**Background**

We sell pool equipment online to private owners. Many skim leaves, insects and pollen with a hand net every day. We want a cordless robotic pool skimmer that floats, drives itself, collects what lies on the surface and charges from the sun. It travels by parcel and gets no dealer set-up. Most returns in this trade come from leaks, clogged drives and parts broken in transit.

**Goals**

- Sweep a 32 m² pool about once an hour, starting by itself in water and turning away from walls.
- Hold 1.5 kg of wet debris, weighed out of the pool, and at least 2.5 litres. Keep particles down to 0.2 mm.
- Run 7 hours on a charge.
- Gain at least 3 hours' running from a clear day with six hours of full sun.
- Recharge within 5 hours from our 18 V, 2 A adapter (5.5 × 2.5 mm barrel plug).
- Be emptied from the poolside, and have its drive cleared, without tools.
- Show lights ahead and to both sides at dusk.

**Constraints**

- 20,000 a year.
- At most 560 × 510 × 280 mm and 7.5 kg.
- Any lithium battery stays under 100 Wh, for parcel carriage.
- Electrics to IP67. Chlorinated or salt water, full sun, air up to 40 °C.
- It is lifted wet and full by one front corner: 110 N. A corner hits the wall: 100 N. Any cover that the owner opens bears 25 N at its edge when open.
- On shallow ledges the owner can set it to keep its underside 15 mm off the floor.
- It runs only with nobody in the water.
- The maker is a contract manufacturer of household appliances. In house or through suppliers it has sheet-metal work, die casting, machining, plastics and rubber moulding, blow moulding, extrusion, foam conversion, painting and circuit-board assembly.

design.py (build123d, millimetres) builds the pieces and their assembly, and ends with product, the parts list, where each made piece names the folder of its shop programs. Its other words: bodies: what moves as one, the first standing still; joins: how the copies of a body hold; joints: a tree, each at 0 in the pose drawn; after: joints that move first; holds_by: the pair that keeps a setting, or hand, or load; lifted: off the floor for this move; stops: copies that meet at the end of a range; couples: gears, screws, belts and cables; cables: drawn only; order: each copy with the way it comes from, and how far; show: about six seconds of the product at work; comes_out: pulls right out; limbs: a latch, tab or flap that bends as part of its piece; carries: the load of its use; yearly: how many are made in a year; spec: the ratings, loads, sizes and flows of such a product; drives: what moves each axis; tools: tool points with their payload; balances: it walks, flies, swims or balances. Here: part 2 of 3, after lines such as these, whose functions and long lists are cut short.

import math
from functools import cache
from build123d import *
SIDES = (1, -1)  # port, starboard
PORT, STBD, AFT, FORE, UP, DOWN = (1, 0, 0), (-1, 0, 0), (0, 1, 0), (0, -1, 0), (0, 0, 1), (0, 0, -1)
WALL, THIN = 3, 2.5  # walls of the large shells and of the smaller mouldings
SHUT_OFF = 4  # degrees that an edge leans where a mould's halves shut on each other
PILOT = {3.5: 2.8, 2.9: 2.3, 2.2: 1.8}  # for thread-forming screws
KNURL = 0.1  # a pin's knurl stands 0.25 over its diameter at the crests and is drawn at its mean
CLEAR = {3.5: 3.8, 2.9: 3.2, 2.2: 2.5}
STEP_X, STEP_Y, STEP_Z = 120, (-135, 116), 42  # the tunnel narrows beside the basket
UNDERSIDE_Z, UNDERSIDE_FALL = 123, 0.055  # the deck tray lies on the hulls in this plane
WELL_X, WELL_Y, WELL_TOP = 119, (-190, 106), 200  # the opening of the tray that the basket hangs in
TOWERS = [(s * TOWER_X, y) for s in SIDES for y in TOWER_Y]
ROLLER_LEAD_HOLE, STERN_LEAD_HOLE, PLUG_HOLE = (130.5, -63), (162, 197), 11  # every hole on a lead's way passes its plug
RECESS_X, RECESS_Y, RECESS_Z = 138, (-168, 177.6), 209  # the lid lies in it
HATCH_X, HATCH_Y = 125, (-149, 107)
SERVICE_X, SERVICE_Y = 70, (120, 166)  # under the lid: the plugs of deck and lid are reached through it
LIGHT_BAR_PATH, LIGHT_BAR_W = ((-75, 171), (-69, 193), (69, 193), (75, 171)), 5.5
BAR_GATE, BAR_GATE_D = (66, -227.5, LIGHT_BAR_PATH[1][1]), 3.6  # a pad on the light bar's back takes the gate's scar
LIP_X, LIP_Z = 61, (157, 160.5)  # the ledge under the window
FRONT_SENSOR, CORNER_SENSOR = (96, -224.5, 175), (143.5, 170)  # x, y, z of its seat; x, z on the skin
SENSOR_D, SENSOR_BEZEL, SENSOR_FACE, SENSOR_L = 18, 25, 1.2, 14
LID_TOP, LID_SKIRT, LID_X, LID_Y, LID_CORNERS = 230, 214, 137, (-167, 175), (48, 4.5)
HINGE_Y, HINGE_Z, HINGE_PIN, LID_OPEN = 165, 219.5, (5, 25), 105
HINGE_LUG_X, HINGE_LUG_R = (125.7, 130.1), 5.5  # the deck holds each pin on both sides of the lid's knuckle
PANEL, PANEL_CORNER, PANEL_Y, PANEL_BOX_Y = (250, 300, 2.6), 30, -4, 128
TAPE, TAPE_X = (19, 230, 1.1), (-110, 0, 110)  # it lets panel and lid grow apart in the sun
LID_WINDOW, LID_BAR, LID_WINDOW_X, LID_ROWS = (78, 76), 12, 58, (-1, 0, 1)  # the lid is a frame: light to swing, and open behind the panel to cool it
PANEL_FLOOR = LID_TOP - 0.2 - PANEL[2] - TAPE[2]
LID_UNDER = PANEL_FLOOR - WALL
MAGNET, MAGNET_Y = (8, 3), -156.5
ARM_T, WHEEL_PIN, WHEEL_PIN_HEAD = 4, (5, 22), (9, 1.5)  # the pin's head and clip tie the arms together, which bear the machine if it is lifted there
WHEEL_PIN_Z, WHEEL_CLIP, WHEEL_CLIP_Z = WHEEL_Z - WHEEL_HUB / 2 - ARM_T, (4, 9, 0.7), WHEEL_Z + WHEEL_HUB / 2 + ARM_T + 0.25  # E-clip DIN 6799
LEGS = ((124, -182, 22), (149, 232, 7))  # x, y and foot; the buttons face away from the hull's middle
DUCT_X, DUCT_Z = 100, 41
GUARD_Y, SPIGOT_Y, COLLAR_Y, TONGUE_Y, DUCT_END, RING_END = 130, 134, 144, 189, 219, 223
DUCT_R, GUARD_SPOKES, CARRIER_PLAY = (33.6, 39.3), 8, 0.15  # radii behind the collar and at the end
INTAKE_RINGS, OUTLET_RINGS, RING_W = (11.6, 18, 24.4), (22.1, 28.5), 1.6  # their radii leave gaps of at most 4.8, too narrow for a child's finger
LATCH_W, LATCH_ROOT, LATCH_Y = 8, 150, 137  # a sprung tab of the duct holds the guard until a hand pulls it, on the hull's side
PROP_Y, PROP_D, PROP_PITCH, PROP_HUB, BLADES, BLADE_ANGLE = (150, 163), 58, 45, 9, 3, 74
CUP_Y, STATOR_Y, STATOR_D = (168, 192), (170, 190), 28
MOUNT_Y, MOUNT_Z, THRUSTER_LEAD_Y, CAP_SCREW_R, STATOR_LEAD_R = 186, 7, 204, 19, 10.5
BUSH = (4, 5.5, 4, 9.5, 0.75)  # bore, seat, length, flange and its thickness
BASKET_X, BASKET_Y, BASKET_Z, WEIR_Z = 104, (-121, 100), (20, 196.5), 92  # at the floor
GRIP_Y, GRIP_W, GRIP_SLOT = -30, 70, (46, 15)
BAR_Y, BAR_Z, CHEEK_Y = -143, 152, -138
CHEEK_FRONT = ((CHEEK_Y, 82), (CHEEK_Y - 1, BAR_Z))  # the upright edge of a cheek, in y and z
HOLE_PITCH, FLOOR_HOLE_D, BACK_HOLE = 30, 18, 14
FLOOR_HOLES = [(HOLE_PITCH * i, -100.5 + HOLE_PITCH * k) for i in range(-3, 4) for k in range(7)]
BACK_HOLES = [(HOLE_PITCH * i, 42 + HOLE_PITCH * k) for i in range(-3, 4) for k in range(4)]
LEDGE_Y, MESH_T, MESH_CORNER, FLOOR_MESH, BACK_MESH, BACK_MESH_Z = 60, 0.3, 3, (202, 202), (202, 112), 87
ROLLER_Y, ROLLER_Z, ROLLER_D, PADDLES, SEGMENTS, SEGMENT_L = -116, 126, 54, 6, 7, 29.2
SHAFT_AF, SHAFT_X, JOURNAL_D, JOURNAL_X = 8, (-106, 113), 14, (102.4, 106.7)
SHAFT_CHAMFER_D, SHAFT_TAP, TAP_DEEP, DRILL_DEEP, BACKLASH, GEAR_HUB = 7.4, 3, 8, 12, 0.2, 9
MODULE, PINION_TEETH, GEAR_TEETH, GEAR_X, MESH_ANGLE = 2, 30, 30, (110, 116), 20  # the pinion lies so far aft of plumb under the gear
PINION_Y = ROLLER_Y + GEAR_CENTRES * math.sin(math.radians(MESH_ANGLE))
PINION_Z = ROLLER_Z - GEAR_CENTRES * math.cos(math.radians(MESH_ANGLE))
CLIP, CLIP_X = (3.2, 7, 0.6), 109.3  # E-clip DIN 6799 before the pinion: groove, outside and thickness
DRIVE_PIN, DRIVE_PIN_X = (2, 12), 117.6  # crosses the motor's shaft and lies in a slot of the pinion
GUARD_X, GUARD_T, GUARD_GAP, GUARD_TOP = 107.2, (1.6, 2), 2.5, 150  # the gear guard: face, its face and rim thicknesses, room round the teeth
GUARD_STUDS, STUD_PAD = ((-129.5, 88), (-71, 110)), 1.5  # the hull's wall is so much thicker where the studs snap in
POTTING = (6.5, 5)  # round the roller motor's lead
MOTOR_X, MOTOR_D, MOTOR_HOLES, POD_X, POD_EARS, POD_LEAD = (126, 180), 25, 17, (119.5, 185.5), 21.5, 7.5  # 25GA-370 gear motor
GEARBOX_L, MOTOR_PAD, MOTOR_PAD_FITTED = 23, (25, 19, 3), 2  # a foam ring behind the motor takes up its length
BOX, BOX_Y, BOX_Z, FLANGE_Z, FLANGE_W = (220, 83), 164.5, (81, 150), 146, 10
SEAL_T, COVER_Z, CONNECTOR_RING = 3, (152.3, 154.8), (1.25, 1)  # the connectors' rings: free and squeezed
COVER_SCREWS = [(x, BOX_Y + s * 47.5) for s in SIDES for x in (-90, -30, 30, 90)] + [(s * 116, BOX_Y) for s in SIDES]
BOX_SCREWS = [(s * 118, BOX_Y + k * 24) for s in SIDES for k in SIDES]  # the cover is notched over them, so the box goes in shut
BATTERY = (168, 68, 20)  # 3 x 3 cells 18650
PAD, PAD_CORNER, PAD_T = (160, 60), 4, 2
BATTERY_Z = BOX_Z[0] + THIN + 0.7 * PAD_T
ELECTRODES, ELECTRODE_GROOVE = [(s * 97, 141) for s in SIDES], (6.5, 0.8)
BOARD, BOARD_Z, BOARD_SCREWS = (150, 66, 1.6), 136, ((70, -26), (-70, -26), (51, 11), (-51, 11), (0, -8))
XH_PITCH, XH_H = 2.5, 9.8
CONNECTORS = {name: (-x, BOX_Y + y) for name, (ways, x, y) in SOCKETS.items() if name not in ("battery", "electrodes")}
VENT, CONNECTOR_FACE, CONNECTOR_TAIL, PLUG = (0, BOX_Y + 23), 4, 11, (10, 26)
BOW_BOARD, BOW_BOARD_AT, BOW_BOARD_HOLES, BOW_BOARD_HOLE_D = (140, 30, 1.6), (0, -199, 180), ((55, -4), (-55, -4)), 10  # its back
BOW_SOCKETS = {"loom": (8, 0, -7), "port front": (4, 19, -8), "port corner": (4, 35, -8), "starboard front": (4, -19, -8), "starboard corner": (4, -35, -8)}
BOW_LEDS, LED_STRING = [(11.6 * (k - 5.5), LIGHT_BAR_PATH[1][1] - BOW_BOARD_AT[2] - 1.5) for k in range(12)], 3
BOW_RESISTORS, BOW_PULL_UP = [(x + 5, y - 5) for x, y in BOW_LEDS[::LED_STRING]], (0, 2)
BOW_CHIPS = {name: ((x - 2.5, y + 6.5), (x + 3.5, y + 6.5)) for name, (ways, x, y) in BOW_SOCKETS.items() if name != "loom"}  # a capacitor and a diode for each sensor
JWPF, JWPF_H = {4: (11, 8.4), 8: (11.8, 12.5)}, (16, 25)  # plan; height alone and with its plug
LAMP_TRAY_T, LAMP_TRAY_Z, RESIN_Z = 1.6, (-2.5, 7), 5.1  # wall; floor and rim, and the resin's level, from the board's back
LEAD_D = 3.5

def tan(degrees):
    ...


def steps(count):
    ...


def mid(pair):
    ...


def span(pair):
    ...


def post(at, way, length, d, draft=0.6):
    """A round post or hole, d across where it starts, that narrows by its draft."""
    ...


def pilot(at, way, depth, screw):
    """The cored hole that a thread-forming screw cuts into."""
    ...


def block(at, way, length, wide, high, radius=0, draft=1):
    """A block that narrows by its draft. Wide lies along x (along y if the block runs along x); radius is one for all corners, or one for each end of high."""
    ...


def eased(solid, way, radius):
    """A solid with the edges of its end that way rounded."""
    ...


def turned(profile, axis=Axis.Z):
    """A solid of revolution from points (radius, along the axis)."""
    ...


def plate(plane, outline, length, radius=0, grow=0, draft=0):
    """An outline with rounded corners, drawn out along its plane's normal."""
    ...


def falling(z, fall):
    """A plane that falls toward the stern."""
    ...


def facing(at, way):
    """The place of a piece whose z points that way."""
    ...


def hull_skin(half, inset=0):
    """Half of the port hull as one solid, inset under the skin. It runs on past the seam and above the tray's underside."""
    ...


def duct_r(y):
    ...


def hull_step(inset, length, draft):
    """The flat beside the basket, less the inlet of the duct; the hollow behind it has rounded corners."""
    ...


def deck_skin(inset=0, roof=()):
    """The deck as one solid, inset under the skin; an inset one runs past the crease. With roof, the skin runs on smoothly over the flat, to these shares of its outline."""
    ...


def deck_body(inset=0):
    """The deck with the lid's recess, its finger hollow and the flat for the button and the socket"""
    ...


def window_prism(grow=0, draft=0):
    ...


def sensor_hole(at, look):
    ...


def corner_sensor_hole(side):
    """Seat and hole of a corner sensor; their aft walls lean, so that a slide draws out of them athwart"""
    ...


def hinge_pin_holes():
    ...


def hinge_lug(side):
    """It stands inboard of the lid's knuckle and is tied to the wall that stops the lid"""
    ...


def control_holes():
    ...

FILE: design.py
def make_deck():
    with BuildPart() as deck:
        add(deck_body())
        add(plate(Plane.XY.offset(LIP_Z[0]), [(-LIP_X, -230), (-LIP_X, -240.5), (-25, -245), (25, -245), (LIP_X, -240.5), (LIP_X, -230)], span(LIP_Z), 1.5))
        add(deck_body(WALL), mode=Mode.SUBTRACT)
        add([block((s * (RECESS_X + 14), HINGE_Y, HINGE_Z - 5), UP, 13, 25, 10, 0, -1) & deck_skin(WALL / 2) for s in SIDES])  # bear the hinge pins
        add([hinge_lug(s) for s in SIDES])
        add([post((x, y, RECESS_Z - 1), DOWN, WALL + 2, 13.6, 1) - post((x, y, RECESS_Z - WALL), DOWN, WALL, 9.6, -3) for x, y in TOWERS])  # locate the deck on the towers
        add(post((0, MAGNET_Y, RECESS_Z), UP, MAGNET[1], MAGNET[0] + 4, 1) - post((0, MAGNET_Y, RECESS_Z), UP, MAGNET[1], MAGNET[0] + 0.1, 0))
        add(block((0, mid(HATCH_Y), RECESS_Z - WALL - 1), UP, WALL + 2, 2 * HATCH_X, span(HATCH_Y), (10, 6), 0), mode=Mode.SUBTRACT)
        add(block((0, mid(HATCH_Y), RECESS_Z - WALL), DOWN, 2 * WALL, 2 * HATCH_X + 5, span(HATCH_Y), 0, -1), mode=Mode.SUBTRACT)
        add([post((x, y, RECESS_Z), DOWN, WALL, CLEAR[3.5], 0) for x, y in TOWERS], mode=Mode.SUBTRACT)
        add(block((0, mid(SERVICE_Y), RECESS_Z - WALL), UP, WALL, 2 * SERVICE_X, span(SERVICE_Y), 10, 0), mode=Mode.SUBTRACT)
        add([window_prism(0.15), *map(corner_sensor_hole, SIDES), *hinge_pin_holes(), *control_holes()], mode=Mode.SUBTRACT)
    return deck.part


def light_bar_prism(grow=0):
    with BuildPart() as bar:
        with BuildSketch(Plane.XZ.offset(205)):
            with BuildLine():
                FilletPolyline(*LIGHT_BAR_PATH, radius=4)
                offset(amount=LIGHT_BAR_W / 2 + grow, side=Side.BOTH)
            make_face()
        extrude(amount=50, dir=FORE)
    return bar.part.solid()


def front_sensor_seat(side):
    return Vector(side * FRONT_SENSOR[0], *FRONT_SENSOR[1:]), Vector(FORE)


def lamp_posts():
    """Where the posts of the window meet the lamp tray."""
    return [Vector(BOW_BOARD_AT) + Vector(x, -LAMP_TRAY_Z[1], z) for x, z in BOW_BOARD_HOLES]


def make_bow_window():
    with BuildPart() as window:
        add(window_prism(3) & deck_skin(-0.2))
        with BuildPart(mode=Mode.SUBTRACT):  # the hollow behind the pane, but for what stands in it
            add(window_prism(-1) & deck_skin(WALL - 0.2))
            add([post(front_sensor_seat(s)[0] + Vector(0, THIN, 0), FORE, 20, SENSOR_BEZEL + 4.5, -1) for s in SIDES], mode=Mode.SUBTRACT)
            add([post(at, FORE, 40, 6, -0.6) for at in lamp_posts()], mode=Mode.SUBTRACT)
        add((window_prism(5) - window_prism(-2)) & deck_skin(WALL + 2.2) - [post(front_sensor_seat(s)[0] + Vector(0, THIN, 0), FORE, 20, SENSOR_BEZEL + 4.5, -1) for s in SIDES], mode=Mode.SUBTRACT)
        add((window_prism(5) - window_prism(0.25, 0.7)) - deck_skin(WALL + 0.15), mode=Mode.SUBTRACT)  # leaves a flange for the sealant
        add([pilot(at, FORE, 23, 2.9) for at in lamp_posts()], mode=Mode.SUBTRACT)
        add([light_bar_prism(0.1), *(sensor_hole(*front_sensor_seat(s)) for s in SIDES)], mode=Mode.SUBTRACT)
    return window.part


def make_light_bar():
    with BuildPart() as bar:
        add(light_bar_prism() & deck_skin(-0.8))
        add(deck_skin(WALL), mode=Mode.SUBTRACT)
        add(post(BAR_GATE, FORE, 4, BAR_GATE_D, -3))
    return bar.part


def lamp_room():
    """The hollow of the lamp tray, about the bow board, less the wells of its screws and the ribs that the board lies on."""
    floor, rim = LAMP_TRAY_Z
    with BuildPart() as room:
        add(block((0, 0, floor), UP, rim - floor, BOW_BOARD[0] + 1.2, BOW_BOARD[1] + 1.2, 2.6, -1))
        add([post((x, y, floor), UP, rim - floor, BOW_BOARD_HOLE_D - 0.2, 1) for x, y in BOW_BOARD_HOLES], mode=Mode.SUBTRACT)
        fillet(room.faces().sort_by(Axis.Z)[0].edges(), LAMP_TRAY_T / 2)
        add([block((x, s * BOW_BOARD[1] / 2, floor), UP, -floor, 1.2, 3.6) for x in (-65, -27, -10, 10, 27, 65) for s in SIDES], mode=Mode.SUBTRACT)
    return room.part


def lamp_tray_wells():
    return [post((x, y, LAMP_TRAY_Z[1] - THIN), DOWN, 12, 6.2, -1) for x, y in BOW_BOARD_HOLES]


def make_lamp_tray():
    back = LAMP_TRAY_Z[0] - LAMP_TRAY_T
    with BuildPart() as tray:
        add(block((0, 0, back), UP, LAMP_TRAY_Z[1] - back, BOW_BOARD[0] + 1.2 + 2 * LAMP_TRAY_T, BOW_BOARD[1] + 1.2 + 2 * LAMP_TRAY_T, 2.6 + LAMP_TRAY_T, -1))
        fillet(tray.edges().group_by(Axis.Z)[0], 1.5 * LAMP_TRAY_T)
        add([lamp_room(), *lamp_tray_wells(), *(post((x, y, 0), UP, LAMP_TRAY_Z[1], CLEAR[2.9], 0) for x, y in BOW_BOARD_HOLES)], mode=Mode.SUBTRACT)
    return tray.part


def panel_seat(grow=0):
    return block((0, PANEL_Y, PANEL_FLOOR - grow), UP, 12, PANEL[0] + 1 + 2 * grow, PANEL[1] + 1 + 2 * grow, PANEL_CORNER + 0.5 + grow, -2)


def lid_body(inset=0):
    with BuildPart() as body:
        add(block((0, mid(LID_Y), LID_SKIRT - (inset != 0)), UP, LID_TOP - LID_SKIRT - inset + (inset != 0), 2 * (LID_X - inset), span(LID_Y) - 2 * inset, (LID_CORNERS[0] - inset, LID_CORNERS[1] - inset / 2)))
        chamfer(body.edges().group_by(Axis.Z)[-1], 2.5 - inset / 2)
        swing = LID_TOP - HINGE_Z - inset
        add(Solid.make_box(300, 20, 20, Plane((-150, HINGE_Y, HINGE_Z))) - post((-150, HINGE_Y, HINGE_Z), PORT, 300, 2 * swing + 0.1, 0), mode=Mode.SUBTRACT)
        add(panel_seat(inset), mode=Mode.SUBTRACT)
    return body.part.solid()


def lid_pin_holes():
    return [post((s * (LID_X - 8), HINGE_Y, HINGE_Z), (s, 0, 0), 43, HINGE_PIN[0] + 0.25, 0) for s in SIDES]


def lid_hinge_slots():
    """They clear the deck's hinge lugs."""
    return [block((s * mid(HINGE_LUG_X), HINGE_Y, HINGE_Z - 2), UP, 15, span(HINGE_LUG_X) + 0.7, 26, 0, -0.6) for s in SIDES]


def make_lid():
    pitch, ribs = LID_WINDOW[1] + LID_BAR, [LID_WINDOW_X + s * (LID_WINDOW[0] / 2 + 3) for s in SIDES]
    with BuildPart() as lid:
        add(lid_body())
        with BuildPart(mode=Mode.SUBTRACT):
            add(lid_body(WALL))
            add([block((s * x, PANEL_Y - 10, LID_UNDER - 4), UP, 5, 1.6, PANEL[1] - 50, 0, -1) for s in SIDES for x in ribs], mode=Mode.SUBTRACT)
            add([block((0, PANEL_Y + s * pitch / 2, LID_UNDER - 4), UP, 5, 2 * ribs[0], 1.6, 0, -1) for s in SIDES], mode=Mode.SUBTRACT)
            add([block((s * (LID_X - WALL), HINGE_Y, LID_SKIRT), UP, 16, 2 * WALL, 11, 0, -1) for s in SIDES], mode=Mode.SUBTRACT)  # knuckles
        add(post((0, MAGNET_Y, RECESS_Z + MAGNET[1]), UP, 16, MAGNET[0] + 3.6, -1) - panel_seat())
        add([post((0, MAGNET_Y, RECESS_Z), UP, 2 * MAGNET[1] + 0.1, MAGNET[0] + 0.1, 0), post((0, MAGNET_Y, RECESS_Z), UP, 17.5, MAGNET[0] - 1.4, 1) - panel_seat(WALL)], mode=Mode.SUBTRACT)
        add(block((0, LID_Y[0] - 2, LID_TOP - 2.5), UP, 2.5, 50, 16, 5, 0))  # finger lip
        add(Solid.make_box(300, 12, 10, Plane((-150, HINGE_Y + 5, HINGE_Z - 11))), mode=Mode.SUBTRACT)  # clears the deck as it swings
        add([*lid_pin_holes(), *lid_hinge_slots(), block((0, PANEL_BOX_Y, LID_UNDER), UP, WALL, 32, 26, 3, 0)], mode=Mode.SUBTRACT)
        add([block((s * LID_WINDOW_X, PANEL_Y + k * pitch, LID_UNDER), UP, WALL, *LID_WINDOW, 10, 0) for s in SIDES for k in LID_ROWS], mode=Mode.SUBTRACT)
    return lid.part


def make_socket_cap():  # pushed over the flange of the charging socket
    with BuildPart() as cap:
        add(turned([(0, 2), (6.75, 2), (6.75, 0), (8.5, 0), (8.5, 3), (7.5, 4), (0, 4)]))
        add(post((0, 0, 2), DOWN, 1, 6.2, 5))
        add(block((0, 11, 1.5), UP, 1.5, 8, 8, 2, 0))
    return cap.part


# ---------------------------------------------------------------- thrusters: built about their axis, the hull's side toward +x

def bore_r(y):
    """Inside the duct."""
    return duct_r(y) - THIN - 0.6 * (DUCT_END - y) / (DUCT_END - COLLAR_Y)


def strut_tips():
    """The outer edge of a strut, which centres the carrier in the duct."""
    return [(bore_r(y) - CARRIER_PLAY, y) for y in (MOUNT_Y, DUCT_END)]


def tongues(grow):
    """The guard's tongues, or with grow their grooves in the duct."""
    ends = (COLLAR_Y - 10 * grow, TONGUE_Y + grow)
    outline = [(duct_r(y) - 1.2 - grow / 2, y) for y in ends] + [(duct_r(y) + 10 * grow, y) for y in ends[::-1]]
    tongue = plate(Plane.XY.offset(-2), outline, 4) & block((DUCT_R[0], COLLAR_Y - 2, 0), AFT, 50, 20, 3.5 + 2 * grow, 0, 0.6)
    return [tongue.rotate(Axis.Y, 45 + 90 * k) for k in range(4)]


def duct_holes():
    return [post((30, MOUNT_Y, s * MOUNT_Z), PORT, 40, CLEAR[2.9], 0) for s in SIDES] + [post((30, THRUSTER_LEAD_Y, 0), PORT, 40, PLUG_HOLE, 0)]


def latch_outline(grow):
    """The duct's sprung tab, or with grow the slits beside it too."""
    return block((28, mid((SPIGOT_Y - 1, LATCH_ROOT)), 0), PORT, 40, LATCH_ROOT - SPIGOT_Y + 1, LATCH_W + 2 * grow, 0, 0)


def latch_window():
    return block((30, LATCH_Y - 1.2, 0), PORT, 35, 3.2, LATCH_W - 2, 0, 0)


def make_duct():
    with BuildPart() as duct:
        add(turned([(30, SPIGOT_Y), (31.4, SPIGOT_Y), (31.7, SPIGOT_Y + 0.6), (32, COLLAR_Y), (DUCT_R[0], COLLAR_Y), (DUCT_R[1], DUCT_END), (bore_r(DUCT_END), DUCT_END), (bore_r(COLLAR_Y), COLLAR_Y)], Axis.Y))
        add(tongues(0.1) + duct_holes() + [latch_outline(1.2) - latch_outline(0)], mode=Mode.SUBTRACT)
        add(plate(Plane.XY.offset(-2), [(31, LATCH_Y - 2.4), (31.6, LATCH_Y - 2.4), (32.35, LATCH_Y - 0.8), (32.35, LATCH_Y - 0.4), (31.5, LATCH_Y + 0.6), (31, LATCH_Y + 0.6)], 4))  # its barb, ramped both ways
    return duct.part


def guard_ring(r, start, end):
    """A ring across the duct that keeps fingers from the blades; it narrows by its draft."""
    half = RING_W / 2
    return turned([(r - half, start), (r - half + 0.1, end), (r + half - 0.1, end), (r + half, start)], Axis.Y)


def make_intake_guard():
    with BuildPart() as guard:
        add(turned([(30.2, GUARD_Y), (32.4, GUARD_Y), (33.3, GUARD_Y + 1), (DUCT_R[0], COLLAR_Y), (32.12, COLLAR_Y), (31.8, SPIGOT_Y), (30, SPIGOT_Y)], Axis.Y))
        add(tongues(0))
        add(turned([(0, GUARD_Y - 3), (1.2, GUARD_Y - 3), (3.4, GUARD_Y - 2), (5.5, GUARD_Y), (6, SPIGOT_Y), (3.8, SPIGOT_Y), (3.2, GUARD_Y + 1), (0, GUARD_Y - 0.5)], Axis.Y))
        add([block((18, SPIGOT_Y, 0), FORE, SPIGOT_Y - GUARD_Y, 26, 2.2, 0, 2).rotate(Axis.Y, 360 * (k + 0.5) / GUARD_SPOKES) for k in range(GUARD_SPOKES)])
        add([guard_ring(r, SPIGOT_Y, GUARD_Y) for r in INTAKE_RINGS])
        add(latch_window(), mode=Mode.SUBTRACT)
    return guard.part


def mount_pilots():
    return [post((17, MOUNT_Y, s * MOUNT_Z), PORT, 50, PILOT[2.9] - 0.3, -0.55) for s in SIDES]


def make_motor_carrier():
    bush_end = CUP_Y[1] + 7
    with BuildPart() as carrier:
        add([post((10, MOUNT_Y, s * MOUNT_Z), PORT, 26, 5.8, 0) for s in SIDES])
        add(turned([(0, COLLAR_Y), *[(bore_r(y) - 0.02, y) for y in (COLLAR_Y, DUCT_END)], (0, DUCT_END)], Axis.Y).rotate(Axis.Y, 180), mode=Mode.INTERSECT)
        with BuildPart(mode=Mode.PRIVATE) as strut:
            add(plate(Plane.XY.offset(-2), [(14, MOUNT_Y), *strut_tips(), (DUCT_R[1] - 1, DUCT_END), (DUCT_R[1] - 1, RING_END), (24, RING_END), (14, CUP_Y[1] + 2)], 4))
            add(block((25, MOUNT_Y, 0), AFT, 40, 40, 2.6, 0, 0.6), mode=Mode.INTERSECT)
        add([strut.part.rotate(Axis.Y, turn) for turn in (90, 180, 270)])
        add([guard_ring(r, MOUNT_Y - 0.5, MOUNT_Y + 3.5) for r in OUTLET_RINGS])
        add(turned([(0, CUP_Y[0]), (16.2, CUP_Y[0]), (16.5, MOUNT_Y), (16.3, CUP_Y[1] + 1), (14.8, CUP_Y[1] + THIN), (5.2, CUP_Y[1] + THIN), (4.6, bush_end + 2), (2.5, bush_end + 4), (0, bush_end + 4)], Axis.Y))
        inner = [(bore_r(y) + 0.2, y) for y in (RING_END, DUCT_END)]
        add(turned([*inner, (DUCT_R[1] + 0.4, DUCT_END), (DUCT_R[1] + 0.3, RING_END - 1), (DUCT_R[1] - 0.5, RING_END)], Axis.Y))
        for s in SIDES:
            add([post((0, MOUNT_Y, s * CAP_SCREW_R), FORE, MOUNT_Y - CUP_Y[0], 5.6), block((0, MOUNT_Y, s * (CAP_SCREW_R - 2)), FORE, MOUNT_Y - CUP_Y[0], 4, 4, 0, 0.6)])
            add(pilot((0, CUP_Y[0], s * CAP_SCREW_R), AFT, 11, 2.2), mode=Mode.SUBTRACT)
        add(turned([(0, CUP_Y[0]), (STATOR_D / 2 + 0.38, CUP_Y[0]), (STATOR_D / 2 + 0.13, STATOR_Y[1]), (12.6, STATOR_Y[1]), (12.6, CUP_Y[1]), (BUSH[1] / 2, CUP_Y[1]), (BUSH[1] / 2, CUP_Y[1] + 4),
                    (2.3, CUP_Y[1] + 4), (2.2, bush_end + 1), (0, bush_end + 1)], Axis.Y), mode=Mode.SUBTRACT)
        add([*mount_pilots(), post((STATOR_LEAD_R, CUP_Y[1], 0), AFT, THIN, LEAD_D + 0.3, 0)], mode=Mode.SUBTRACT)
    return carrier.part


def make_motor_cap():
    face = CUP_Y[0] - THIN
    with BuildPart() as cap:
        add(turned([(BUSH[1] / 2, CUP_Y[0]), (12, CUP_Y[0]), (12.2, STATOR_Y[0]), (13.8, STATOR_Y[0]), (STATOR_D / 2 + 0.3, CUP_Y[0]), (16.2, CUP_Y[0]), (16.2, face + 1), (15.2, face), (5.2, face), (4.8, face - 1.2), (BUSH[1] / 2, face - 1.2)], Axis.Y))
        add([block((0, CUP_Y[0], s * (CAP_SCREW_R - 2)), FORE, THIN, 5.8, 9.8, 2.8, 0) for s in SIDES])
        add([post((0, face, s * CAP_SCREW_R), AFT, THIN, CLEAR[2.2], 0) for s in SIDES], mode=Mode.SUBTRACT)
    return cap.part


def helicoid(outline, start, length, hand):
    """An outline in x and z at the propeller's middle, screwed along its pitch from start on."""
    twist = hand * 360 / PROP_PITCH
    section = Face(Wire.make_polygon([(x, start, z) for x, z in outline])).rotate(Axis.Y, twist * (start - mid(PROP_Y)))
    return Solid.extrude_linear_with_rotation(section, (0, start, 0), (0, length, 0), twist * length)


def sector(first, last, radii):
    angles = [math.radians(first + (last - first) * t) for t in steps(3)]
    return [(r * math.cos(a), r * math.sin(a)) for r, way in zip(radii, SIDES) for a in angles[::way]]


def behind_blade(hand, reach):
    """One blade's share of the circle, aft of its screw surface; its step to the next blade leans."""
    share = 180 / BLADES
    behind = helicoid(sector(0, 2 * hand * share, (2.2, 1.2 * reach)), PROP_Y[0] - 0.5, span(PROP_Y) + 1, hand) & plate(Plane.XZ.offset(-PROP_Y[1]), sector(-share, share, (3.3, reach)), span(PROP_Y))
    return behind.split(Plane((0, PROP_Y[1], 0), z_dir=Vector(0, tan(SHUT_OFF), -hand).rotate(Axis.Y, -hand * share)))


def propeller(hand):
    with BuildPart() as blade:
        add(helicoid([(3.5, -0.95), (31, -3), (31, 3), (3.5, 0.95)], PROP_Y[0], span(PROP_Y), hand))
        with BuildSketch(Plane.XZ.offset(-PROP_Y[1])) as outline:
            with BuildLine():
                Polyline(*sector(-BLADE_ANGLE / 2, BLADE_ANGLE / 2, (3, PROP_D)), close=True)
            make_face()
            Circle(PROP_D / 2, mode=Mode.INTERSECT)
            fillet([corner for corner in outline.vertices() if abs(corner.Y) > PROP_HUB], 9)
        extrude(amount=span(PROP_Y), dir=FORE, mode=Mode.INTERSECT)
    with BuildPart() as screw:
        add(post((0, PROP_Y[1], 0), FORE, span(PROP_Y), PROP_HUB, 1.2))
        pad = post((0, PROP_Y[0], 0), AFT, span(PROP_Y), PROP_HUB + 0.6, 1.2) & behind_blade(hand, 12)  # the hub's draft turns at each blade
        for feature in (pad, blade.part):
            add([feature.rotate(Axis.Y, 360 * k / BLADES) for k in range(BLADES)])
        add(post((0, PROP_Y[1], 0), FORE, span(PROP_Y), 3.04, -0.6) - block((2.02, PROP_Y[1], 0), FORE, span(PROP_Y), 2, 5, 0, 0.6), mode=Mode.SUBTRACT)  # fits the shaft's flat
    return screw.part


def make_propeller_port():
    return propeller(1)


def make_propeller_starboard():
    return propeller(-1)


# ---------------------------------------------------------------- basket, roller and its drive

def tub(front, inset=0, width=0):
    """The basket's shape from that front on, inset under its outside; width widens it."""
    return block((0, mid((front, BASKET_Y[1])), BASKET_Z[0] + inset), UP, span(BASKET_Z) + (inset != 0), 2 * (BASKET_X - inset + width), BASKET_Y[1] - front - 2 * inset, 0, -1)


def rounded_tub(inset=0):
    with BuildPart() as body:
        add(tub(BASKET_Y[0], inset))
        fillet(body.edges().group_by(Axis.Z)[0].filter_by(Axis.X), 9 - inset)
    return body.part.solid()


def basket_wall_y(end, z):
    """The outside of the basket's front (0) or back (1) wall."""
    return BASKET_Y[end] + (2 * end - 1) * (z - BASKET_Z[0]) * tan(1)


def journal_holes():
    return [post((s * (BASKET_X - 3), ROLLER_Y, ROLLER_Z), (s, 0, 0), 45, JOURNAL_D + 0.3, 0) for s in SIDES]


def grip_slots():
    return [block((s * (BASKET_X - 2), GRIP_Y, BASKET_Z[1] + 3 + GRIP_SLOT[1] / 2), (s, 0, 0), 45, *GRIP_SLOT, 6, 0) for s in SIDES]


def make_basket():
    lip = basket_wall_y(0, WEIR_Z)
    cheek = [(BASKET_Y[0] + 6, 36), (BASKET_Y[0] - 1, 46), *CHEEK_FRONT, (BAR_Y - 10, BAR_Z), (BAR_Y - 10, BASKET_Z[1]), (BASKET_Y[0] + 6, BASKET_Z[1])]
    with BuildPart() as basket:
        add([rounded_tub(), tub(BAR_Y) & plate(Plane.YZ.offset(-120), cheek, 240)])
        add([rounded_tub(THIN), tub(BAR_Y, THIN) & Solid.make_box(300, 300, 120, Plane((-150, -150, WEIR_Z)))], mode=Mode.SUBTRACT)
        inner = BASKET_X - THIN + (WEIR_Z - BASKET_Z[0]) * tan(1)
        add(block((0, lip - 15, WEIR_Z), DOWN, 60, 2 * inner, 30, 0, -0.6) - rounded_tub(), mode=Mode.SUBTRACT)  # the mouth between the cheeks
        add(block((0, lip - 1, WEIR_Z), DOWN, 2, 2 * inner + 2, 5, 0, 0))
        rib = plate(Plane.YZ.offset(-1), [(lip + 1, WEIR_Z - 1), (lip - 3.4, WEIR_Z - 1), (lip - 2, WEIR_Z - 14), (lip + 1, WEIR_Z - 16)], 2) & block((0, lip, WEIR_Z), DOWN, 20, 1.9, 20, 0, 0.6)
        add([Pos(HOLE_PITCH * k, 0, 0) * rib for k in range(-3, 4)])
        rim = BASKET_X + span(BASKET_Z) * tan(1)
        for s in SIDES:  # it hangs by these ledges, and the lid holds it down by these grips
            add(block((s * (rim + WELL_X + 3) / 2, 0, BASKET_Z[1]), DOWN, THIN, WELL_X + 5 - rim, 2 * LEDGE_Y, 0, 0))
            add(block((s * (rim - THIN / 2), GRIP_Y, BASKET_Z[1]), UP, LID_UNDER - 0.5 - BASKET_Z[1], THIN, GRIP_W, 0, 0.6))
            for y in (-LEDGE_Y + 10, LEDGE_Y - 10):
                top = BASKET_Z[1] - 1
                gusset = plate(Plane.XZ.offset(-y - 1), [(s * (rim - 1), top), (s * (WELL_X + 0.3), top), (s * (WELL_X + 0.1), top - 6), (s * (rim - 1.5), top - 22)], 2)
                add(gusset & block((s * rim, y, top), DOWN, 25, 40, 1.9, 0, 0.6))
        add([post((x, y, BASKET_Z[0]), UP, THIN, FLOOR_HOLE_D, 0) for x, y in FLOOR_HOLES] + journal_holes() + grip_slots(), mode=Mode.SUBTRACT)
        add([block((x, BASKET_Y[1] - 4, z), AFT, 12, BACK_HOLE, BACK_HOLE, 1.5, 0) for x, z in BACK_HOLES], mode=Mode.SUBTRACT)
    return basket.part


def mesh(wide, long):
    """Woven filter cloth of 150 microns, drawn as a sheet"""
    with BuildPart() as cloth:
        with BuildSketch():
            RectangleRounded(wide, long, MESH_CORNER)
        extrude(amount=MESH_T)
    return cloth.part


def make_floor_mesh():
    return mesh(*FLOOR_MESH)


def make_back_mesh():
    return mesh(*BACK_MESH)


def hexagon(at, length, across, draft=0):
    """A hexagon along x, across its flats where it starts."""
    with BuildPart() as bar:
        with BuildSketch(Plane.YZ.offset(at)):
            RegularPolygon(across / 2, 6, major_radius=False)
        extrude(amount=length, taper=draft)
    return bar.part.solid()


def make_paddle_segment():
    half = SEGMENT_L / 2
    with BuildPart() as paddle:
        with BuildSketch() as outline:
            with BuildLine():
                edge, tip = half - 0.4, ROLLER_D / 2
                Polyline((-edge, 5), (edge, 5), (edge, tip - 0.4), (0, tip), (-edge, tip - 0.4), close=True)
            make_face()
            fillet(outline.vertices().group_by(Axis.Y)[1], 6)
        extrude(amount=2, both=True)
        add(plate(Plane.XZ.offset(-30), [(-half, 0.9), (-half, -0.9), (0, -1.15), (half, -0.9), (half, 0.9), (0, 1.15)], 30), mode=Mode.INTERSECT)
    with BuildPart() as segment:
        add(turned([(0, -half), (6.7, -half), (7, 0), (6.7, half), (0, half)], Axis.X))
        add([paddle.part.rotate(Axis.X, 360 * k / PADDLES) for k in range(PADDLES)])
        add([hexagon(s * half, -s * half, SHAFT_AF + 0.32, 0.6) for s in SIDES], mode=Mode.SUBTRACT)
    return segment.part


def make_roller_shaft():
    with BuildPart() as shaft:
        add(hexagon(SHAFT_X[0], span(SHAFT_X), SHAFT_AF))
        face, tap, drill = SHAFT_CHAMFER_D / 2, SHAFT_TAP / 2, SHAFT_TAP / 2 - 0.25
        add(turned([(0, SHAFT_X[0]), (face, SHAFT_X[0]), (face + 2, SHAFT_X[0] + 2), (face + 2, SHAFT_X[1] - 2), (face, SHAFT_X[1]), (0, SHAFT_X[1])], Axis.X), mode=Mode.INTERSECT)
        for x, s in zip(SHAFT_X, SIDES):
            add(turned([(0, x), (tap, x), (tap, x + s * TAP_DEEP), (drill, x + s * TAP_DEEP), (drill, x + s * (DRILL_DEEP - drill * tan(31))), (0, x + s * DRILL_DEEP)], Axis.X), mode=Mode.SUBTRACT)
    return shaft.part


def toothed_wheel(teeth):
    """A spur wheel about x with a web in its rim; a tooth stands on +y."""
    pitch = MODULE * teeth / 2
    base = pitch * math.cos(math.radians(20))

    def flank(r, k, side):
        pressure = math.acos(min(base / r, 1))
        angle = 2 * math.pi * k / teeth + side * ((math.pi / 2 - BACKLASH / MODULE) / teeth + tan(20) - math.radians(20) - math.tan(pressure) + pressure)
        return r * math.cos(angle), r * math.sin(angle)
    root, radii = pitch - 1.25 * MODULE, (pitch - 0.8 * MODULE, pitch, pitch + MODULE)
    with BuildPart() as wheel:
        with BuildSketch(Plane.YZ.offset(GEAR_X[0])):
            with BuildLine():
                for k in range(teeth):
                    for side in SIDES:
                        Line(flank(root, k, side), flank(radii[0], k, side))
                        ThreePointArc(*[flank(r, k, side) for r in radii])
                    Line(flank(radii[2], k, -1), flank(radii[2], k, 1))
                    Line(flank(root, k, 1), flank(root, k + 1, -1))
            make_face()
        extrude(amount=span(GEAR_X))
        add(turned([(7, GEAR_X[0]), (root - 2, GEAR_X[0]), (root - 2.2, GEAR_X[1] - THIN), (7.2, GEAR_X[1] - THIN)], Axis.X), mode=Mode.SUBTRACT)
    return wheel.part


def journal(end):
    """The hub that runs in the basket's wall, with its shoulder."""
    return turned([(0, JOURNAL_X[0]), (JOURNAL_D / 2 - 0.4, JOURNAL_X[0]), (JOURNAL_D / 2, JOURNAL_X[0] + 1), (JOURNAL_D / 2, JOURNAL_X[1]), (7.9, JOURNAL_X[1]), (8.05, end), (0, end)], Axis.X)


def make_roller_gear():
    with BuildPart() as gear:
        add([toothed_wheel(GEAR_TEETH), journal(GEAR_X[1])])
        add([hexagon(JOURNAL_X[0], SHAFT_X[1] - JOURNAL_X[0], SHAFT_AF + 0.25, 0.6), post((SHAFT_X[1], 0, 0), PORT, WALL, 3.2, 0)], mode=Mode.SUBTRACT)
    return gear.part


def make_idle_journal():
    with BuildPart() as hub:
        add(journal(THIN - SHAFT_X[0]))
        add([hexagon(JOURNAL_X[0], -SHAFT_X[0] - JOURNAL_X[0], SHAFT_AF + 0.1, 0.6), post((-SHAFT_X[0], 0, 0), PORT, THIN, 3.2, 0)], mode=Mode.SUBTRACT)
    return hub.part


def drive_pin_slot():
    return block((GEAR_X[0] + GEAR_HUB, 0, 0), STBD, GEAR_X[0] + GEAR_HUB - DRIVE_PIN_X + DRIVE_PIN[0] / 2 + 0.05, DRIVE_PIN[0] + 0.05, DRIVE_PIN[1] + 0.3, 0, 0)


def make_pinion():
    with BuildPart() as pinion:
        add(toothed_wheel(PINION_TEETH))
        add(turned([(4.5, GEAR_X[0]), (8, GEAR_X[0]), (8, GEAR_X[1] - THIN), (4.6, GEAR_X[1] - THIN)], Axis.X), mode=Mode.SUBTRACT)
        add([post((GEAR_X[1], 0, 0), PORT, GEAR_HUB - span(GEAR_X), 9, 1), block((GEAR_X[1], 0, 0), PORT, GEAR_HUB - span(GEAR_X), DRIVE_PIN[0] + 4, DRIVE_PIN[1] + 4, 2)])
        add([post((GEAR_X[0], 0, 0), PORT, GEAR_HUB, 4.06, 0), drive_pin_slot()], mode=Mode.SUBTRACT)
    return pinion.part


def guard_outline(way, length, inset, draft):
    """Round both gears, from the hull's step on; it is open above, where the roller's gear drops in."""
    tip, corner = MODULE * (GEAR_TEETH / 2 + 1) + GUARD_GAP + GUARD_T[1] - inset, 30 - inset
    along, high = (ROLLER_Y - tip, PINION_Y + tip), (PINION_Z - tip, GUARD_TOP + 10)
    return block((STEP_X, mid(along), mid(high)), way, length, span(along), span(high), (0, corner) if way == STBD else (corner, 0), draft)


def guard_cup(inset=0):
    """The gear guard's outside, or inset its hollow."""
    return eased(guard_outline(STBD, STEP_X - GUARD_X - GUARD_T[0] * (inset != 0), inset, 1), STBD, 1.5 * GUARD_T[1] - inset)


def guard_wells():
    return [post((STEP_X - THIN, y, z), STBD, 15, 6.2, -1) for y, z in GUARD_STUDS]


def guard_mouth():
    """The open top of the gear guard."""
    return block((STEP_X + 1, ROLLER_Y, GUARD_TOP + 10), STBD, 20, 140, 20, 0, -SHUT_OFF)

def guard_tray_room():
    """Where the deck tray passes over the guard's rim."""
    return block((STEP_X - 1.7, ROLLER_Y, GUARD_TOP), PORT, 5, 140, 70, 0, -1).split(falling(UNDERSIDE_Z - 0.5, UNDERSIDE_FALL))


def make_gear_guard():  # keeps what floats out of the gears
    with BuildPart() as skirt:  # closes the gap to the hull, before and under its step
        add(guard_outline(PORT, 21, 0, 0.6) - guard_outline(PORT, 21, GUARD_T[1], -0.6))
        add([hull_skin(-1, -0.5), hull_step(-0.5, 27, 3)], mode=Mode.SUBTRACT)
        split(bisect_by=falling(UNDERSIDE_Z - 0.5, UNDERSIDE_FALL), keep=Keep.BOTTOM)
    with BuildPart() as guard:
        add(guard_cup() - guard_cup(GUARD_T[1]))
        add([post((STEP_X, y, z), STBD, STEP_X - GUARD_X - 1, 9.6, -1) for y, z in GUARD_STUDS])
        add(skirt.part)
        add([guard_tray_room(), guard_mouth()], mode=Mode.SUBTRACT)
        add([*guard_wells(), *(post((STEP_X, y, z), STBD, THIN, CLEAR[2.9], 0) for y, z in GUARD_STUDS)], mode=Mode.SUBTRACT)
        add([post((GUARD_X, PINION_Y, PINION_Z), PORT, GUARD_T[0], 9, 0), block((GUARD_X, ROLLER_Y, ROLLER_Z + 20), PORT, GUARD_T[0], 19, 59, 9, 0)], mode=Mode.SUBTRACT)
    return guard.part


def make_guard_stud():  # its soft barb holds the gear guard to the hull until fingers pull the guard off
    barb = -(THIN + WALL + STUD_PAD + 0.05)
    with BuildPart() as stud:
        add(turned([(0, 2), (2.9, 2), (2.9, 0), (1.5, 0), (1.5, barb), (2.1, barb), (2.1, barb - 0.5), (1, barb - 2), (0, barb - 2)]))
    return stud.part


def pod_flange(x):
    with BuildPart() as flange:
        with BuildSketch(Plane.YZ.offset(x)):
            Circle(16.5)
            SlotCenterToCenter(2 * POD_EARS, 9)
            with Locations(*[(s * POD_EARS, 0) for s in SIDES]):
                Circle(CLEAR[2.9] / 2, mode=Mode.SUBTRACT)
        extrude(amount=THIN)
    return flange.part


def make_motor_pod():
    front, mouth = MOTOR_X[0] - THIN, POD_X[1]
    with BuildPart() as pod:
        add(turned([(0, POD_X[0]), (7.6, POD_X[0]), (7.92, POD_X[0] + 0.6), (8, front), (13.6, front), (14.6, front + 1), (15.2, mouth - 6), (16.4, mouth - 4), (16.5, mouth - THIN), (0, mouth - THIN)], Axis.X))
        add(pod_flange(mouth - THIN))
        add(turned([(0, POD_X[0]), (6.4, POD_X[0]), (6, front - 3), (6, front), (3.6, front), (3.6, MOTOR_X[0]), (MOTOR_D / 2 + 0.1, MOTOR_X[0]), (13.15, mouth - 2.3), (14.2, mouth - 2.3), (14.2, mouth - 0.5), (14.5, mouth), (0, mouth)], Axis.X), mode=Mode.SUBTRACT)
        add([post((MOTOR_X[0], s * MOTOR_HOLES / 2, 0), PORT, 3, 2.4, 1) for s in SIDES])  # key the gearbox
    return pod.part


def make_pod_cap():
    with BuildPart() as cap:
        add(pod_flange(POD_X[1]))
        end = MOTOR_X[1] + MOTOR_PAD_FITTED
        add(turned([(10.9, end), (12.5, end), (12.96, end + 1), (13, POD_X[1]), (10.8, POD_X[1])], Axis.X))
        add(post((POD_X[1] + 1, 0, -POD_LEAD), PORT, POTTING[1] - 1, POTTING[0] + 3.5, 1))
        add(post((POD_X[1], 0, -POD_LEAD), PORT, POTTING[1], POTTING[0], -1), mode=Mode.SUBTRACT)
    return cap.part


def make_motor_pad():
    with BuildPart() as pad:
        with BuildSketch():
            Circle(MOTOR_PAD[0] / 2)
            Circle(MOTOR_PAD[1] / 2, mode=Mode.SUBTRACT)
        extrude(amount=MOTOR_PAD[2])
    return pad.part


# ---------------------------------------------------------------- dry box

def box_outline(z, way, length, grow, draft=0):
    return block((0, BOX_Y, z), way, length, BOX[0] + 2 * grow, BOX[1] + 2 * grow, 12 + grow, draft)


def make_dry_box():
    floor = BOX_Z[0] + THIN
    with BuildPart() as box:
        add(box_outline(FLANGE_Z, DOWN, FLANGE_Z - BOX_Z[0], 0, 1))
        fillet(box.edges().group_by(Axis.Z)[0], 4)
        add([box_outline(FLANGE_Z, DOWN, WALL, FLANGE_W), box_outline(FLANGE_Z, UP, BOX_Z[1] - FLANGE_Z, 0, 1)])
        fillet([edge for face in box.faces().filter_by(Plane.XY) for foot in face.inner_wires() for edge in foot.edges()], THIN / 2)  # over and under the flange
        add([post((x, y, FLANGE_Z - WALL), DOWN, 8, 6.4, 1) for x, y in COVER_SCREWS] + [post((x, y, FLANGE_Z), DOWN, WALL, 9, 0) for x, y in BOX_SCREWS])
        with BuildPart(mode=Mode.SUBTRACT) as room:
            add(box_outline(BOX_Z[1], DOWN, BOX_Z[1] - floor, -THIN, 1))
            fillet(room.edges().group_by(Axis.Z)[0], 1.5)
            for s in SIDES:  # the battery's cradle
                add([block((x, BOX_Y + s * (BATTERY[1] / 2 + 3.4), floor), UP, 14, 1.8, 6.4) for x in (-60, 0, 60)], mode=Mode.SUBTRACT)
                add([block((s * (BATTERY[0] / 2 + 4.2), BOX_Y + y, floor), UP, 14, 8, 1.8) for y in (-12, 22)], mode=Mode.SUBTRACT)
        add([pilot((x, y, FLANGE_Z), DOWN, 9, 2.9) for x, y in COVER_SCREWS] + [post((x, y, FLANGE_Z), DOWN, WALL, CLEAR[3.5], 0) for x, y in BOX_SCREWS], mode=Mode.SUBTRACT)
        add([post((x, y, BOX_Z[0]), UP, THIN, 4.1, 0) + post((x, y, BOX_Z[0]), UP, ELECTRODE_GROOVE[1], ELECTRODE_GROOVE[0], 0) for x, y in ELECTRODES], mode=Mode.SUBTRACT)
    return box.part


def make_box_seal():
    with BuildPart() as seal:
        add(box_outline(BOX_Z[1], UP, SEAL_T, 0.3))
        add(box_outline(BOX_Z[1], UP, SEAL_T, -THIN - 0.3), mode=Mode.SUBTRACT)
        fillet(seal.edges().filter_by(Plane.XY), 0.9)
        for x, y in COVER_SCREWS[:-2]:  # pips keep it in the cover's groove
            with Locations((x, BOX_Y + math.copysign((BOX[1] - THIN) / 2, y - BOX_Y), BOX_Z[1] + SEAL_T / 2)):
                Box(3, 5.1, 1)
    return seal.part


def make_box_cover():
    under = COVER_Z[0]
    with BuildPart() as cover:
        add(box_outline(under, UP, span(COVER_Z), FLANGE_W))
        for middle in (2, -THIN - 2):  # the walls of the seal's groove
            add(box_outline(under, DOWN, 5, middle + 0.9, 1) - box_outline(under, DOWN, 5, middle - 0.9, -1))
        add([post((x, y, under), DOWN, under - FLANGE_Z, 7.4, 1) for x, y in COVER_SCREWS])
        for x, y in BOARD_SCREWS:
            add(post((x, BOX_Y + y, BOARD_Z), UP, under - BOARD_Z, 5.6, -0.55))
            add(pilot((x, BOX_Y + y, BOARD_Z), UP, 14, 2.9), mode=Mode.SUBTRACT)
        for s in SIDES:  # hold the battery down
            add(block((s * (BATTERY[0] / 2 - 4), BOX_Y + 10, under), DOWN, under - BATTERY_Z - BATTERY[2], 2.8, 18, 0, 0.6))
        add([post((x, y, COVER_Z[1]), DOWN, 10, CLEAR[2.9], -1) for x, y in COVER_SCREWS] + [post((x, y, under), UP, 3, 12.2, 0) for x, y in (*CONNECTORS.values(), VENT)], mode=Mode.SUBTRACT)
        add([block((x + math.copysign(2, x), y, under), UP, span(COVER_Z), 12, 8, 3.5, 0) for x, y in BOX_SCREWS], mode=Mode.SUBTRACT)
    return cover.part


def make_battery_pad():
    with BuildPart() as pad:
        with BuildSketch():
            RectangleRounded(*PAD, PAD_CORNER)
        extrude(amount=PAD_T)
    return pad.part


def bare_board(size, holes, d):
    with BuildPart() as board:
        with BuildSketch():
            RectangleRounded(size[0], size[1], 2)
            with Locations(*holes):
                Circle(d / 2, mode=Mode.SUBTRACT)
        extrude(amount=size[2])
    return board.part


def make_main_board():
    return bare_board(BOARD, BOARD_SCREWS, CLEAR[2.9])


def make_bow_board():
    return bare_board(BOW_BOARD, BOW_BOARD_HOLES, BOW_BOARD_HOLE_D)


# ---------------------------------------------------------------- bought parts

def pan_screw(d, length, head, high, point):
    with BuildPart() as screw:
        tip = [(0.1 * d, -length), (d / 2, 0.8 * d - length)] if point else [(0.4 * d, -length), (d / 2, 0.12 * d - length)]
        add(turned([(0, -length), *tip, (d / 2, 0), (head / 2, 0), (head / 2, 0.55 * high), (0.33 * head, high), (0, high)]))
        with Locations((0, 0, high)):
            Box(0.5 * head, 0.12 * head, high, mode=Mode.SUBTRACT)
            Box(0.12 * head, 0.5 * head, high, mode=Mode.SUBTRACT)
    return screw.part


def make_shell_screw():
    return pan_screw(3.5, 13, 6.6, 2.9, True)


def make_lug_screw():
    return pan_screw(3.5, 16, 6.6, 2.9, True)


def make_short_screw():
    return pan_screw(2.9, 9.5, 5.5, 2.4, True)


def make_medium_screw():
    return pan_screw(2.9, 13, 5.5, 2.4, True)


def make_long_screw():
    return pan_screw(2.9, 16, 5.5, 2.4, True)


def make_cap_screw():
    return pan_screw(2.2, 9.5, 4.2, 1.8, True)


def make_shaft_screw():
    return pan_screw(3, 8, 5.6, 2.4, False)


def make_electrode():
    return pan_screw(4, 10, 8, 3.1, False)


def nut(d, across, high):
    with BuildPart() as part:
        with BuildSketch():
            RegularPolygon(across / 2, 6, major_radius=False)
            Circle(d / 2, mode=Mode.SUBTRACT)
        extrude(amount=high)
    return part.part


def make_electrode_nut():
    return nut(4, 7, 5)


def make_propeller_nut():  # fingers turn it by its wings
    with BuildPart() as wing_nut:
        add([post((0, 0, 0), UP, 8, 8, 0), block((0, 0, 2), UP, 5, 18, 2.4, 1, 0)])
        add(post((0, 0, 0), UP, 6, 3, 0), mode=Mode.SUBTRACT)
    return wing_nut.part


def make_connector_nut():
    return nut(12, 17, 4.5)


def make_button_nut():
    return nut(16, 18, 3)


def make_socket_nut():
    return nut(12, 14, 4.3)


def knurled_pin(d, length, knurl):
    """A pin whose straight knurl bites into the plastic."""
    with BuildPart() as pin:
        Cylinder(d / 2, length, align=(Align.CENTER, Align.CENTER, Align.MIN))
        chamfer(pin.edges().filter_by(GeomType.CIRCLE), 0.1 * d)
        add(post((0, 0, knurl[0]), UP, span(knurl), d + KNURL, 0))
    return pin.part


def make_wheel_pin():
    groove, outside, thick = WHEEL_CLIP
    with BuildPart() as pin:
        add([knurled_pin(*WHEEL_PIN, (0, 3)), post((0, 0, 0), DOWN, WHEEL_PIN_HEAD[1], WHEEL_PIN_HEAD[0], 0)])
        at = (0, 0, WHEEL_CLIP_Z - WHEEL_PIN_Z - 0.03)
        add(post(at, UP, thick + 0.05, outside, 0) - post(at, UP, thick + 0.05, groove, 0), mode=Mode.SUBTRACT)
    return pin.part


def make_drive_pin():
    with BuildPart() as pin:
        Cylinder(DRIVE_PIN[0] / 2, DRIVE_PIN[1], align=(Align.CENTER, Align.CENTER, Align.MIN))
        chamfer(pin.edges().filter_by(GeomType.CIRCLE), 0.2)
    return pin.part


def make_hinge_pin():
    return knurled_pin(*HINGE_PIN, (HINGE_PIN[1] - 10, HINGE_PIN[1] - 0.5))


def make_magnet():
    with BuildPart() as magnet:
        Cylinder(MAGNET[0] / 2, MAGNET[1], align=(Align.CENTER, Align.CENTER, Align.MIN))
    return magnet.part


def o_ring(bore, cord):
    with BuildPart() as seal:
        Torus((bore + cord) / 2, cord / 2)
    return seal.part


def make_pod_o_ring():
    return o_ring(26, 1.5)


def make_electrode_o_ring():
    return o_ring(4, 1)


def make_ring_terminal():
    with BuildPart() as terminal:
        with BuildSketch():
            Circle(4)
            Rectangle(3.4, 8, align=(Align.CENTER, Align.MIN))
            Circle(2.15, mode=Mode.SUBTRACT)
        extrude(amount=0.8)
        add(post((0, 7, 0.8), UP, 7, 3.2, 0))
    return terminal.part


def make_connector():
    """A sealed panel socket for a plug M8; its contacts and the ribbon to the board leave through resin."""
    with BuildPart() as socket:
        add([nut(8, 15, CONNECTOR_FACE), turned([(0, -CONNECTOR_TAIL), (5, -CONNECTOR_TAIL), (5, -8), (6, -8), (6, 0), (4, 0), (4, CONNECTOR_FACE - 7), (0, CONNECTOR_FACE - 7)])])
    return socket.part


def make_plug():  # its screw ring and its keyed body are drawn as one, without the pins
    d, length = PLUG
    with BuildPart() as plug:
        add(turned([(0, -6.5), (3.6, -6.5), (4, -6.1), (4, 0), (d / 2, 0), (d / 2, 8), (4.2, 8), (4.2, 9), (d / 2 - 0.2, 9), (d / 2 - 0.2, 19), (3, length), (0, length)]))
    return plug.part


def make_vent():
    with BuildPart() as vent:
        add([nut(8, 15, CONNECTOR_FACE), turned([(3, -8), (6, -8), (6, CONNECTOR_FACE), (7, CONNECTOR_FACE), (7, 6), (6, 7), (0, 7), (0, 0), (3, 0)])])
    return vent.part


def make_bush():  # sold a little oversize, and drawn as it is when pressed in
    bore, seat, length, flange, thick = BUSH
    with BuildPart() as bush:
        add(turned([(bore / 2, thick), (flange / 2, thick), (flange / 2, 0), (seat / 2, 0), (seat / 2, thick - length + 0.5), (seat / 2 - 0.3, thick - length), (bore / 2, thick - length)]))
    return bush.part


def make_stator():
    with BuildPart() as stator:
        add(turned([(7.5, STATOR_Y[0]), (STATOR_D / 2, STATOR_Y[0]), (STATOR_D / 2, STATOR_Y[1]), (7.5, STATOR_Y[1])], Axis.Y))
        add(post((STATOR_LEAD_R, STATOR_Y[1], 0), AFT, 4, LEAD_D + 0.2, 0))  # the moulded lead-out also keeps it from turning
    return stator.part


def make_rotor():
    front, back = CUP_Y[0] + BUSH[4] + 0.25, CUP_Y[1] - BUSH[4] - 0.25
    with BuildPart() as rotor:
        add(turned([(0, PROP_Y[0] - 5.5), (1.5, PROP_Y[0] - 5.5), (1.5, PROP_Y[1]), (1.98, PROP_Y[1]), (1.98, front), (4.5, front), (4.5, front + 2), (7, front + 2), (7, back - 2), (4.5, back - 2), (4.5, back),
                    (1.98, back), (1.98, CUP_Y[1] + 6), (0, CUP_Y[1] + 6)], Axis.Y))
        add(Solid.make_box(2, span(PROP_Y) + 6, 4, Plane((1, PROP_Y[0] - 6, -2))), mode=Mode.SUBTRACT)
    return rotor.part


def make_gear_motor():
    front, back = MOTOR_X
    with BuildPart() as motor:
        add(turned([(2.05, front - THIN), (3.5, front - THIN), (3.5, front), (MOTOR_D / 2, front), (MOTOR_D / 2, front + GEARBOX_L), (12.2, front + GEARBOX_L), (12.2, back), (3, back), (3, back + 2), (0, back + 2), (0, front + 6), (2.05, front + 6)], Axis.X))
        add([post((front, s * MOTOR_HOLES / 2, 0), PORT, 5, 2.5, 0) for s in SIDES], mode=Mode.SUBTRACT)
        add([block((back, 0, s * POD_LEAD), PORT, 3.5, 2.5, 0.5, 0, 0) for s in SIDES])
    return motor.part


def make_gear_motor_shaft():
    with BuildPart() as shaft:
        add(post((CLIP_X - 1.3, 0, 0), PORT, MOTOR_X[0] + 7.2 - CLIP_X, 4, 0))
        add(post((DRIVE_PIN_X, 0, -3), UP, 6, DRIVE_PIN[0], 0), mode=Mode.SUBTRACT)
        add(turned([(CLIP[0] / 2, CLIP_X - 0.03), (3, CLIP_X - 0.03), (3, CLIP_X + CLIP[2] + 0.02), (CLIP[0] / 2, CLIP_X + CLIP[2] + 0.02)], Axis.X), mode=Mode.SUBTRACT)
    return shaft.part


def e_clip(groove, outside, thick):
    with BuildPart() as clip:
        with BuildSketch():
            Circle(outside / 2)
            Circle(groove / 2, mode=Mode.SUBTRACT)
            Rectangle(outside, 0.85 * groove, align=(Align.MIN, Align.CENTER), mode=Mode.SUBTRACT)
        extrude(amount=thick)
    return clip.part


def make_pinion_clip():
    return e_clip(*CLIP)


def make_wheel_clip():
    return e_clip(*WHEEL_CLIP)


def make_potting():
    with BuildPart() as resin:
        add(post((0, 0, 0), UP, POTTING[1], POTTING[0] - 0.04, -1) - post((0, 0, 0), UP, POTTING[1], LEAD_D, 0))
    return resin.part


def make_lamp_potting():
    with BuildPart() as resin:
        add(lamp_room())
        split(bisect_by=Plane.XY.offset(RESIN_Z), keep=Keep.BOTTOM)
        add([make_bow_board(), *(Pos(x, y, BOW_BOARD[2]) * sealed_socket(ways) for ways, x, y in BOW_SOCKETS.values())], mode=Mode.SUBTRACT)
        with BuildSketch(Plane.XY.offset(BOW_BOARD[2])):  # it closes round each part of the board, whose room is drawn as a block
            with Locations(*BOW_LEDS, *BOW_RESISTORS):
                Rectangle(4.2, 2.9)
            with Locations(BOW_PULL_UP, *(at for pair in BOW_CHIPS.values() for at in pair)):
                Rectangle(2.8, 1.5)
        extrude(amount=1.2, mode=Mode.SUBTRACT)
    return resin.part


def make_connector_ring():
    with BuildPart() as seal:
        with BuildSketch():
            Circle(7.5)
            Circle(6.1, mode=Mode.SUBTRACT)
        extrude(amount=CONNECTOR_RING[0])
    return seal.part


def make_panel_tape():
    with BuildPart() as tape:
        Box(*TAPE, align=(Align.CENTER, Align.CENTER, Align.MIN))
    return tape.part


def make_lip_seal():  # its rubber case is sold 0.2 oversize and its lip undersize; drawn as fitted
    back = MOTOR_X[0] - THIN
    with BuildPart() as seal:
        add(turned([(6, back), (6, back - 4), (5, back - 4), (5, back - 1.2), (3.4, back - 1.2), (3.2, back - 3.6), (2, back - 3.2), (2, back - 2.6), (2.6, back)], Axis.X))
    return seal.part


def make_range_sensor():
    with BuildPart() as sensor:
        add(turned([(0, -SENSOR_L), (SENSOR_D / 2 - 1, -SENSOR_L), (SENSOR_D / 2, 1 - SENSOR_L), (SENSOR_D / 2, 0), (SENSOR_BEZEL / 2, 0), (SENSOR_BEZEL / 2, SENSOR_FACE - 0.5), (SENSOR_BEZEL / 2 - 1, SENSOR_FACE), (0, SENSOR_FACE)]))
    return sensor.part


def make_front_sensor():
    return make_range_sensor()


def make_solar_laminate():
    wide, long, thick = PANEL
    with BuildPart() as panel:
        add(block((0, 0, 0), UP, thick, wide, long, PANEL_CORNER, 0))
        with BuildSketch(Plane.XY.offset(thick)):
            with GridLocations(58, 31, 4, 9):  # 36 cells
                RectangleRounded(56, 29, 2)
        extrude(amount=-0.15, mode=Mode.SUBTRACT)
        add(block((0, PANEL_BOX_Y - PANEL_Y, 0), DOWN, 9, 30, 24, 2, 0))  # potted junction box
    return panel.part


def make_battery():
    with BuildPart() as pack:
        Box(*BATTERY, align=(Align.CENTER, Align.CENTER, Align.MIN))
        fillet(pack.edges().filter_by(Axis.Y), 3)
    return pack.part


def make_button():
    with BuildPart() as body:
        add(turned([(6.1, 2), (8.2, 2), (9, 1.2), (9, 0), (8, 0), (8, -15), (7, -15), (7, -26), (0, -26), (0, -3.1), (6.1, -3.1)]))
        add(turned([(0, -26), (7, -26), (7, -32), (3, -34), (0, -34)]))  # resin round its lugs and lead
    return body.part


def make_button_plunger():
    with BuildPart() as plunger:
        add(turned([(0, -0.5), (6, -0.5), (6, 2), (5.7, 2.3), (0, 2.3)]))
    return plunger.part


def make_charging_socket():  # for a barrel plug 5.5 x 2.5
    with BuildPart() as socket:
        add(turned([(0, 0.8), (1.2, 0.6), (1.2, -8), (3.15, -8), (3.15, 2), (6.4, 2), (6.9, 1.5), (6.9, 0), (6, 0), (6, -14), (0, -14)]))
        add(turned([(0, -14), (5.2, -14), (5.2, -19), (3, -21), (0, -21)]))  # resin round its lugs and lead
    return socket.part


def xh_socket(ways):
    """A JST XH socket with its keyed plug in it, as one piece and without its pins"""
    with BuildPart() as socket:
        add([block((0, 0, 0), UP, 7, XH_PITCH * ways + 2.4, 5.75, 0, 0), block((0, 0, 7), UP, XH_H - 7, XH_PITCH * ways + 0.8, 4.1, 0, 0)])
    return socket.part


def make_socket_2():
    return xh_socket(2)


def make_socket_3():
    return xh_socket(3)


def make_socket_8():
    return xh_socket(8)


def sealed_socket(ways):
    """A JST JWPF socket with its keyed plug in it, as one piece and without its pins"""
    wide, deep = JWPF[ways]
    with BuildPart() as socket:
        add([block((0, 0, 0), UP, JWPF_H[0], wide, deep, 1, 0), block((0, 0, JWPF_H[0]), UP, span(JWPF_H), wide - 1.4, deep - 1.4, 1, 0)])
    return socket.part


def make_sealed_socket_4():
    return sealed_socket(4)


def make_sealed_socket_8():
    return sealed_socket(8)


# ---------------------------------------------------------------- places

THRUSTERS = [Pos(s * DUCT_X, 0, DUCT_Z) * Rot(0, 90 - 90 * s, 0) for s in SIDES]
ALL_LEGS = [(s, s * x, y, foot) for s in SIDES for x, y, foot in LEGS]
POD = Pos(0, PINION_Y, PINION_Z)
PINION = POD * Rot(90 + MESH_ANGLE + 180 / PINION_TEETH, 0, 0)
ROLLER = Pos(0, ROLLER_Y, ROLLER_Z)
MAIN_BOARD = Pos(0, BOX_Y, BOARD_Z) * Rot(0, 180, 0)
BOW_BOARD_PLACE = facing(BOW_BOARD_AT, FORE)
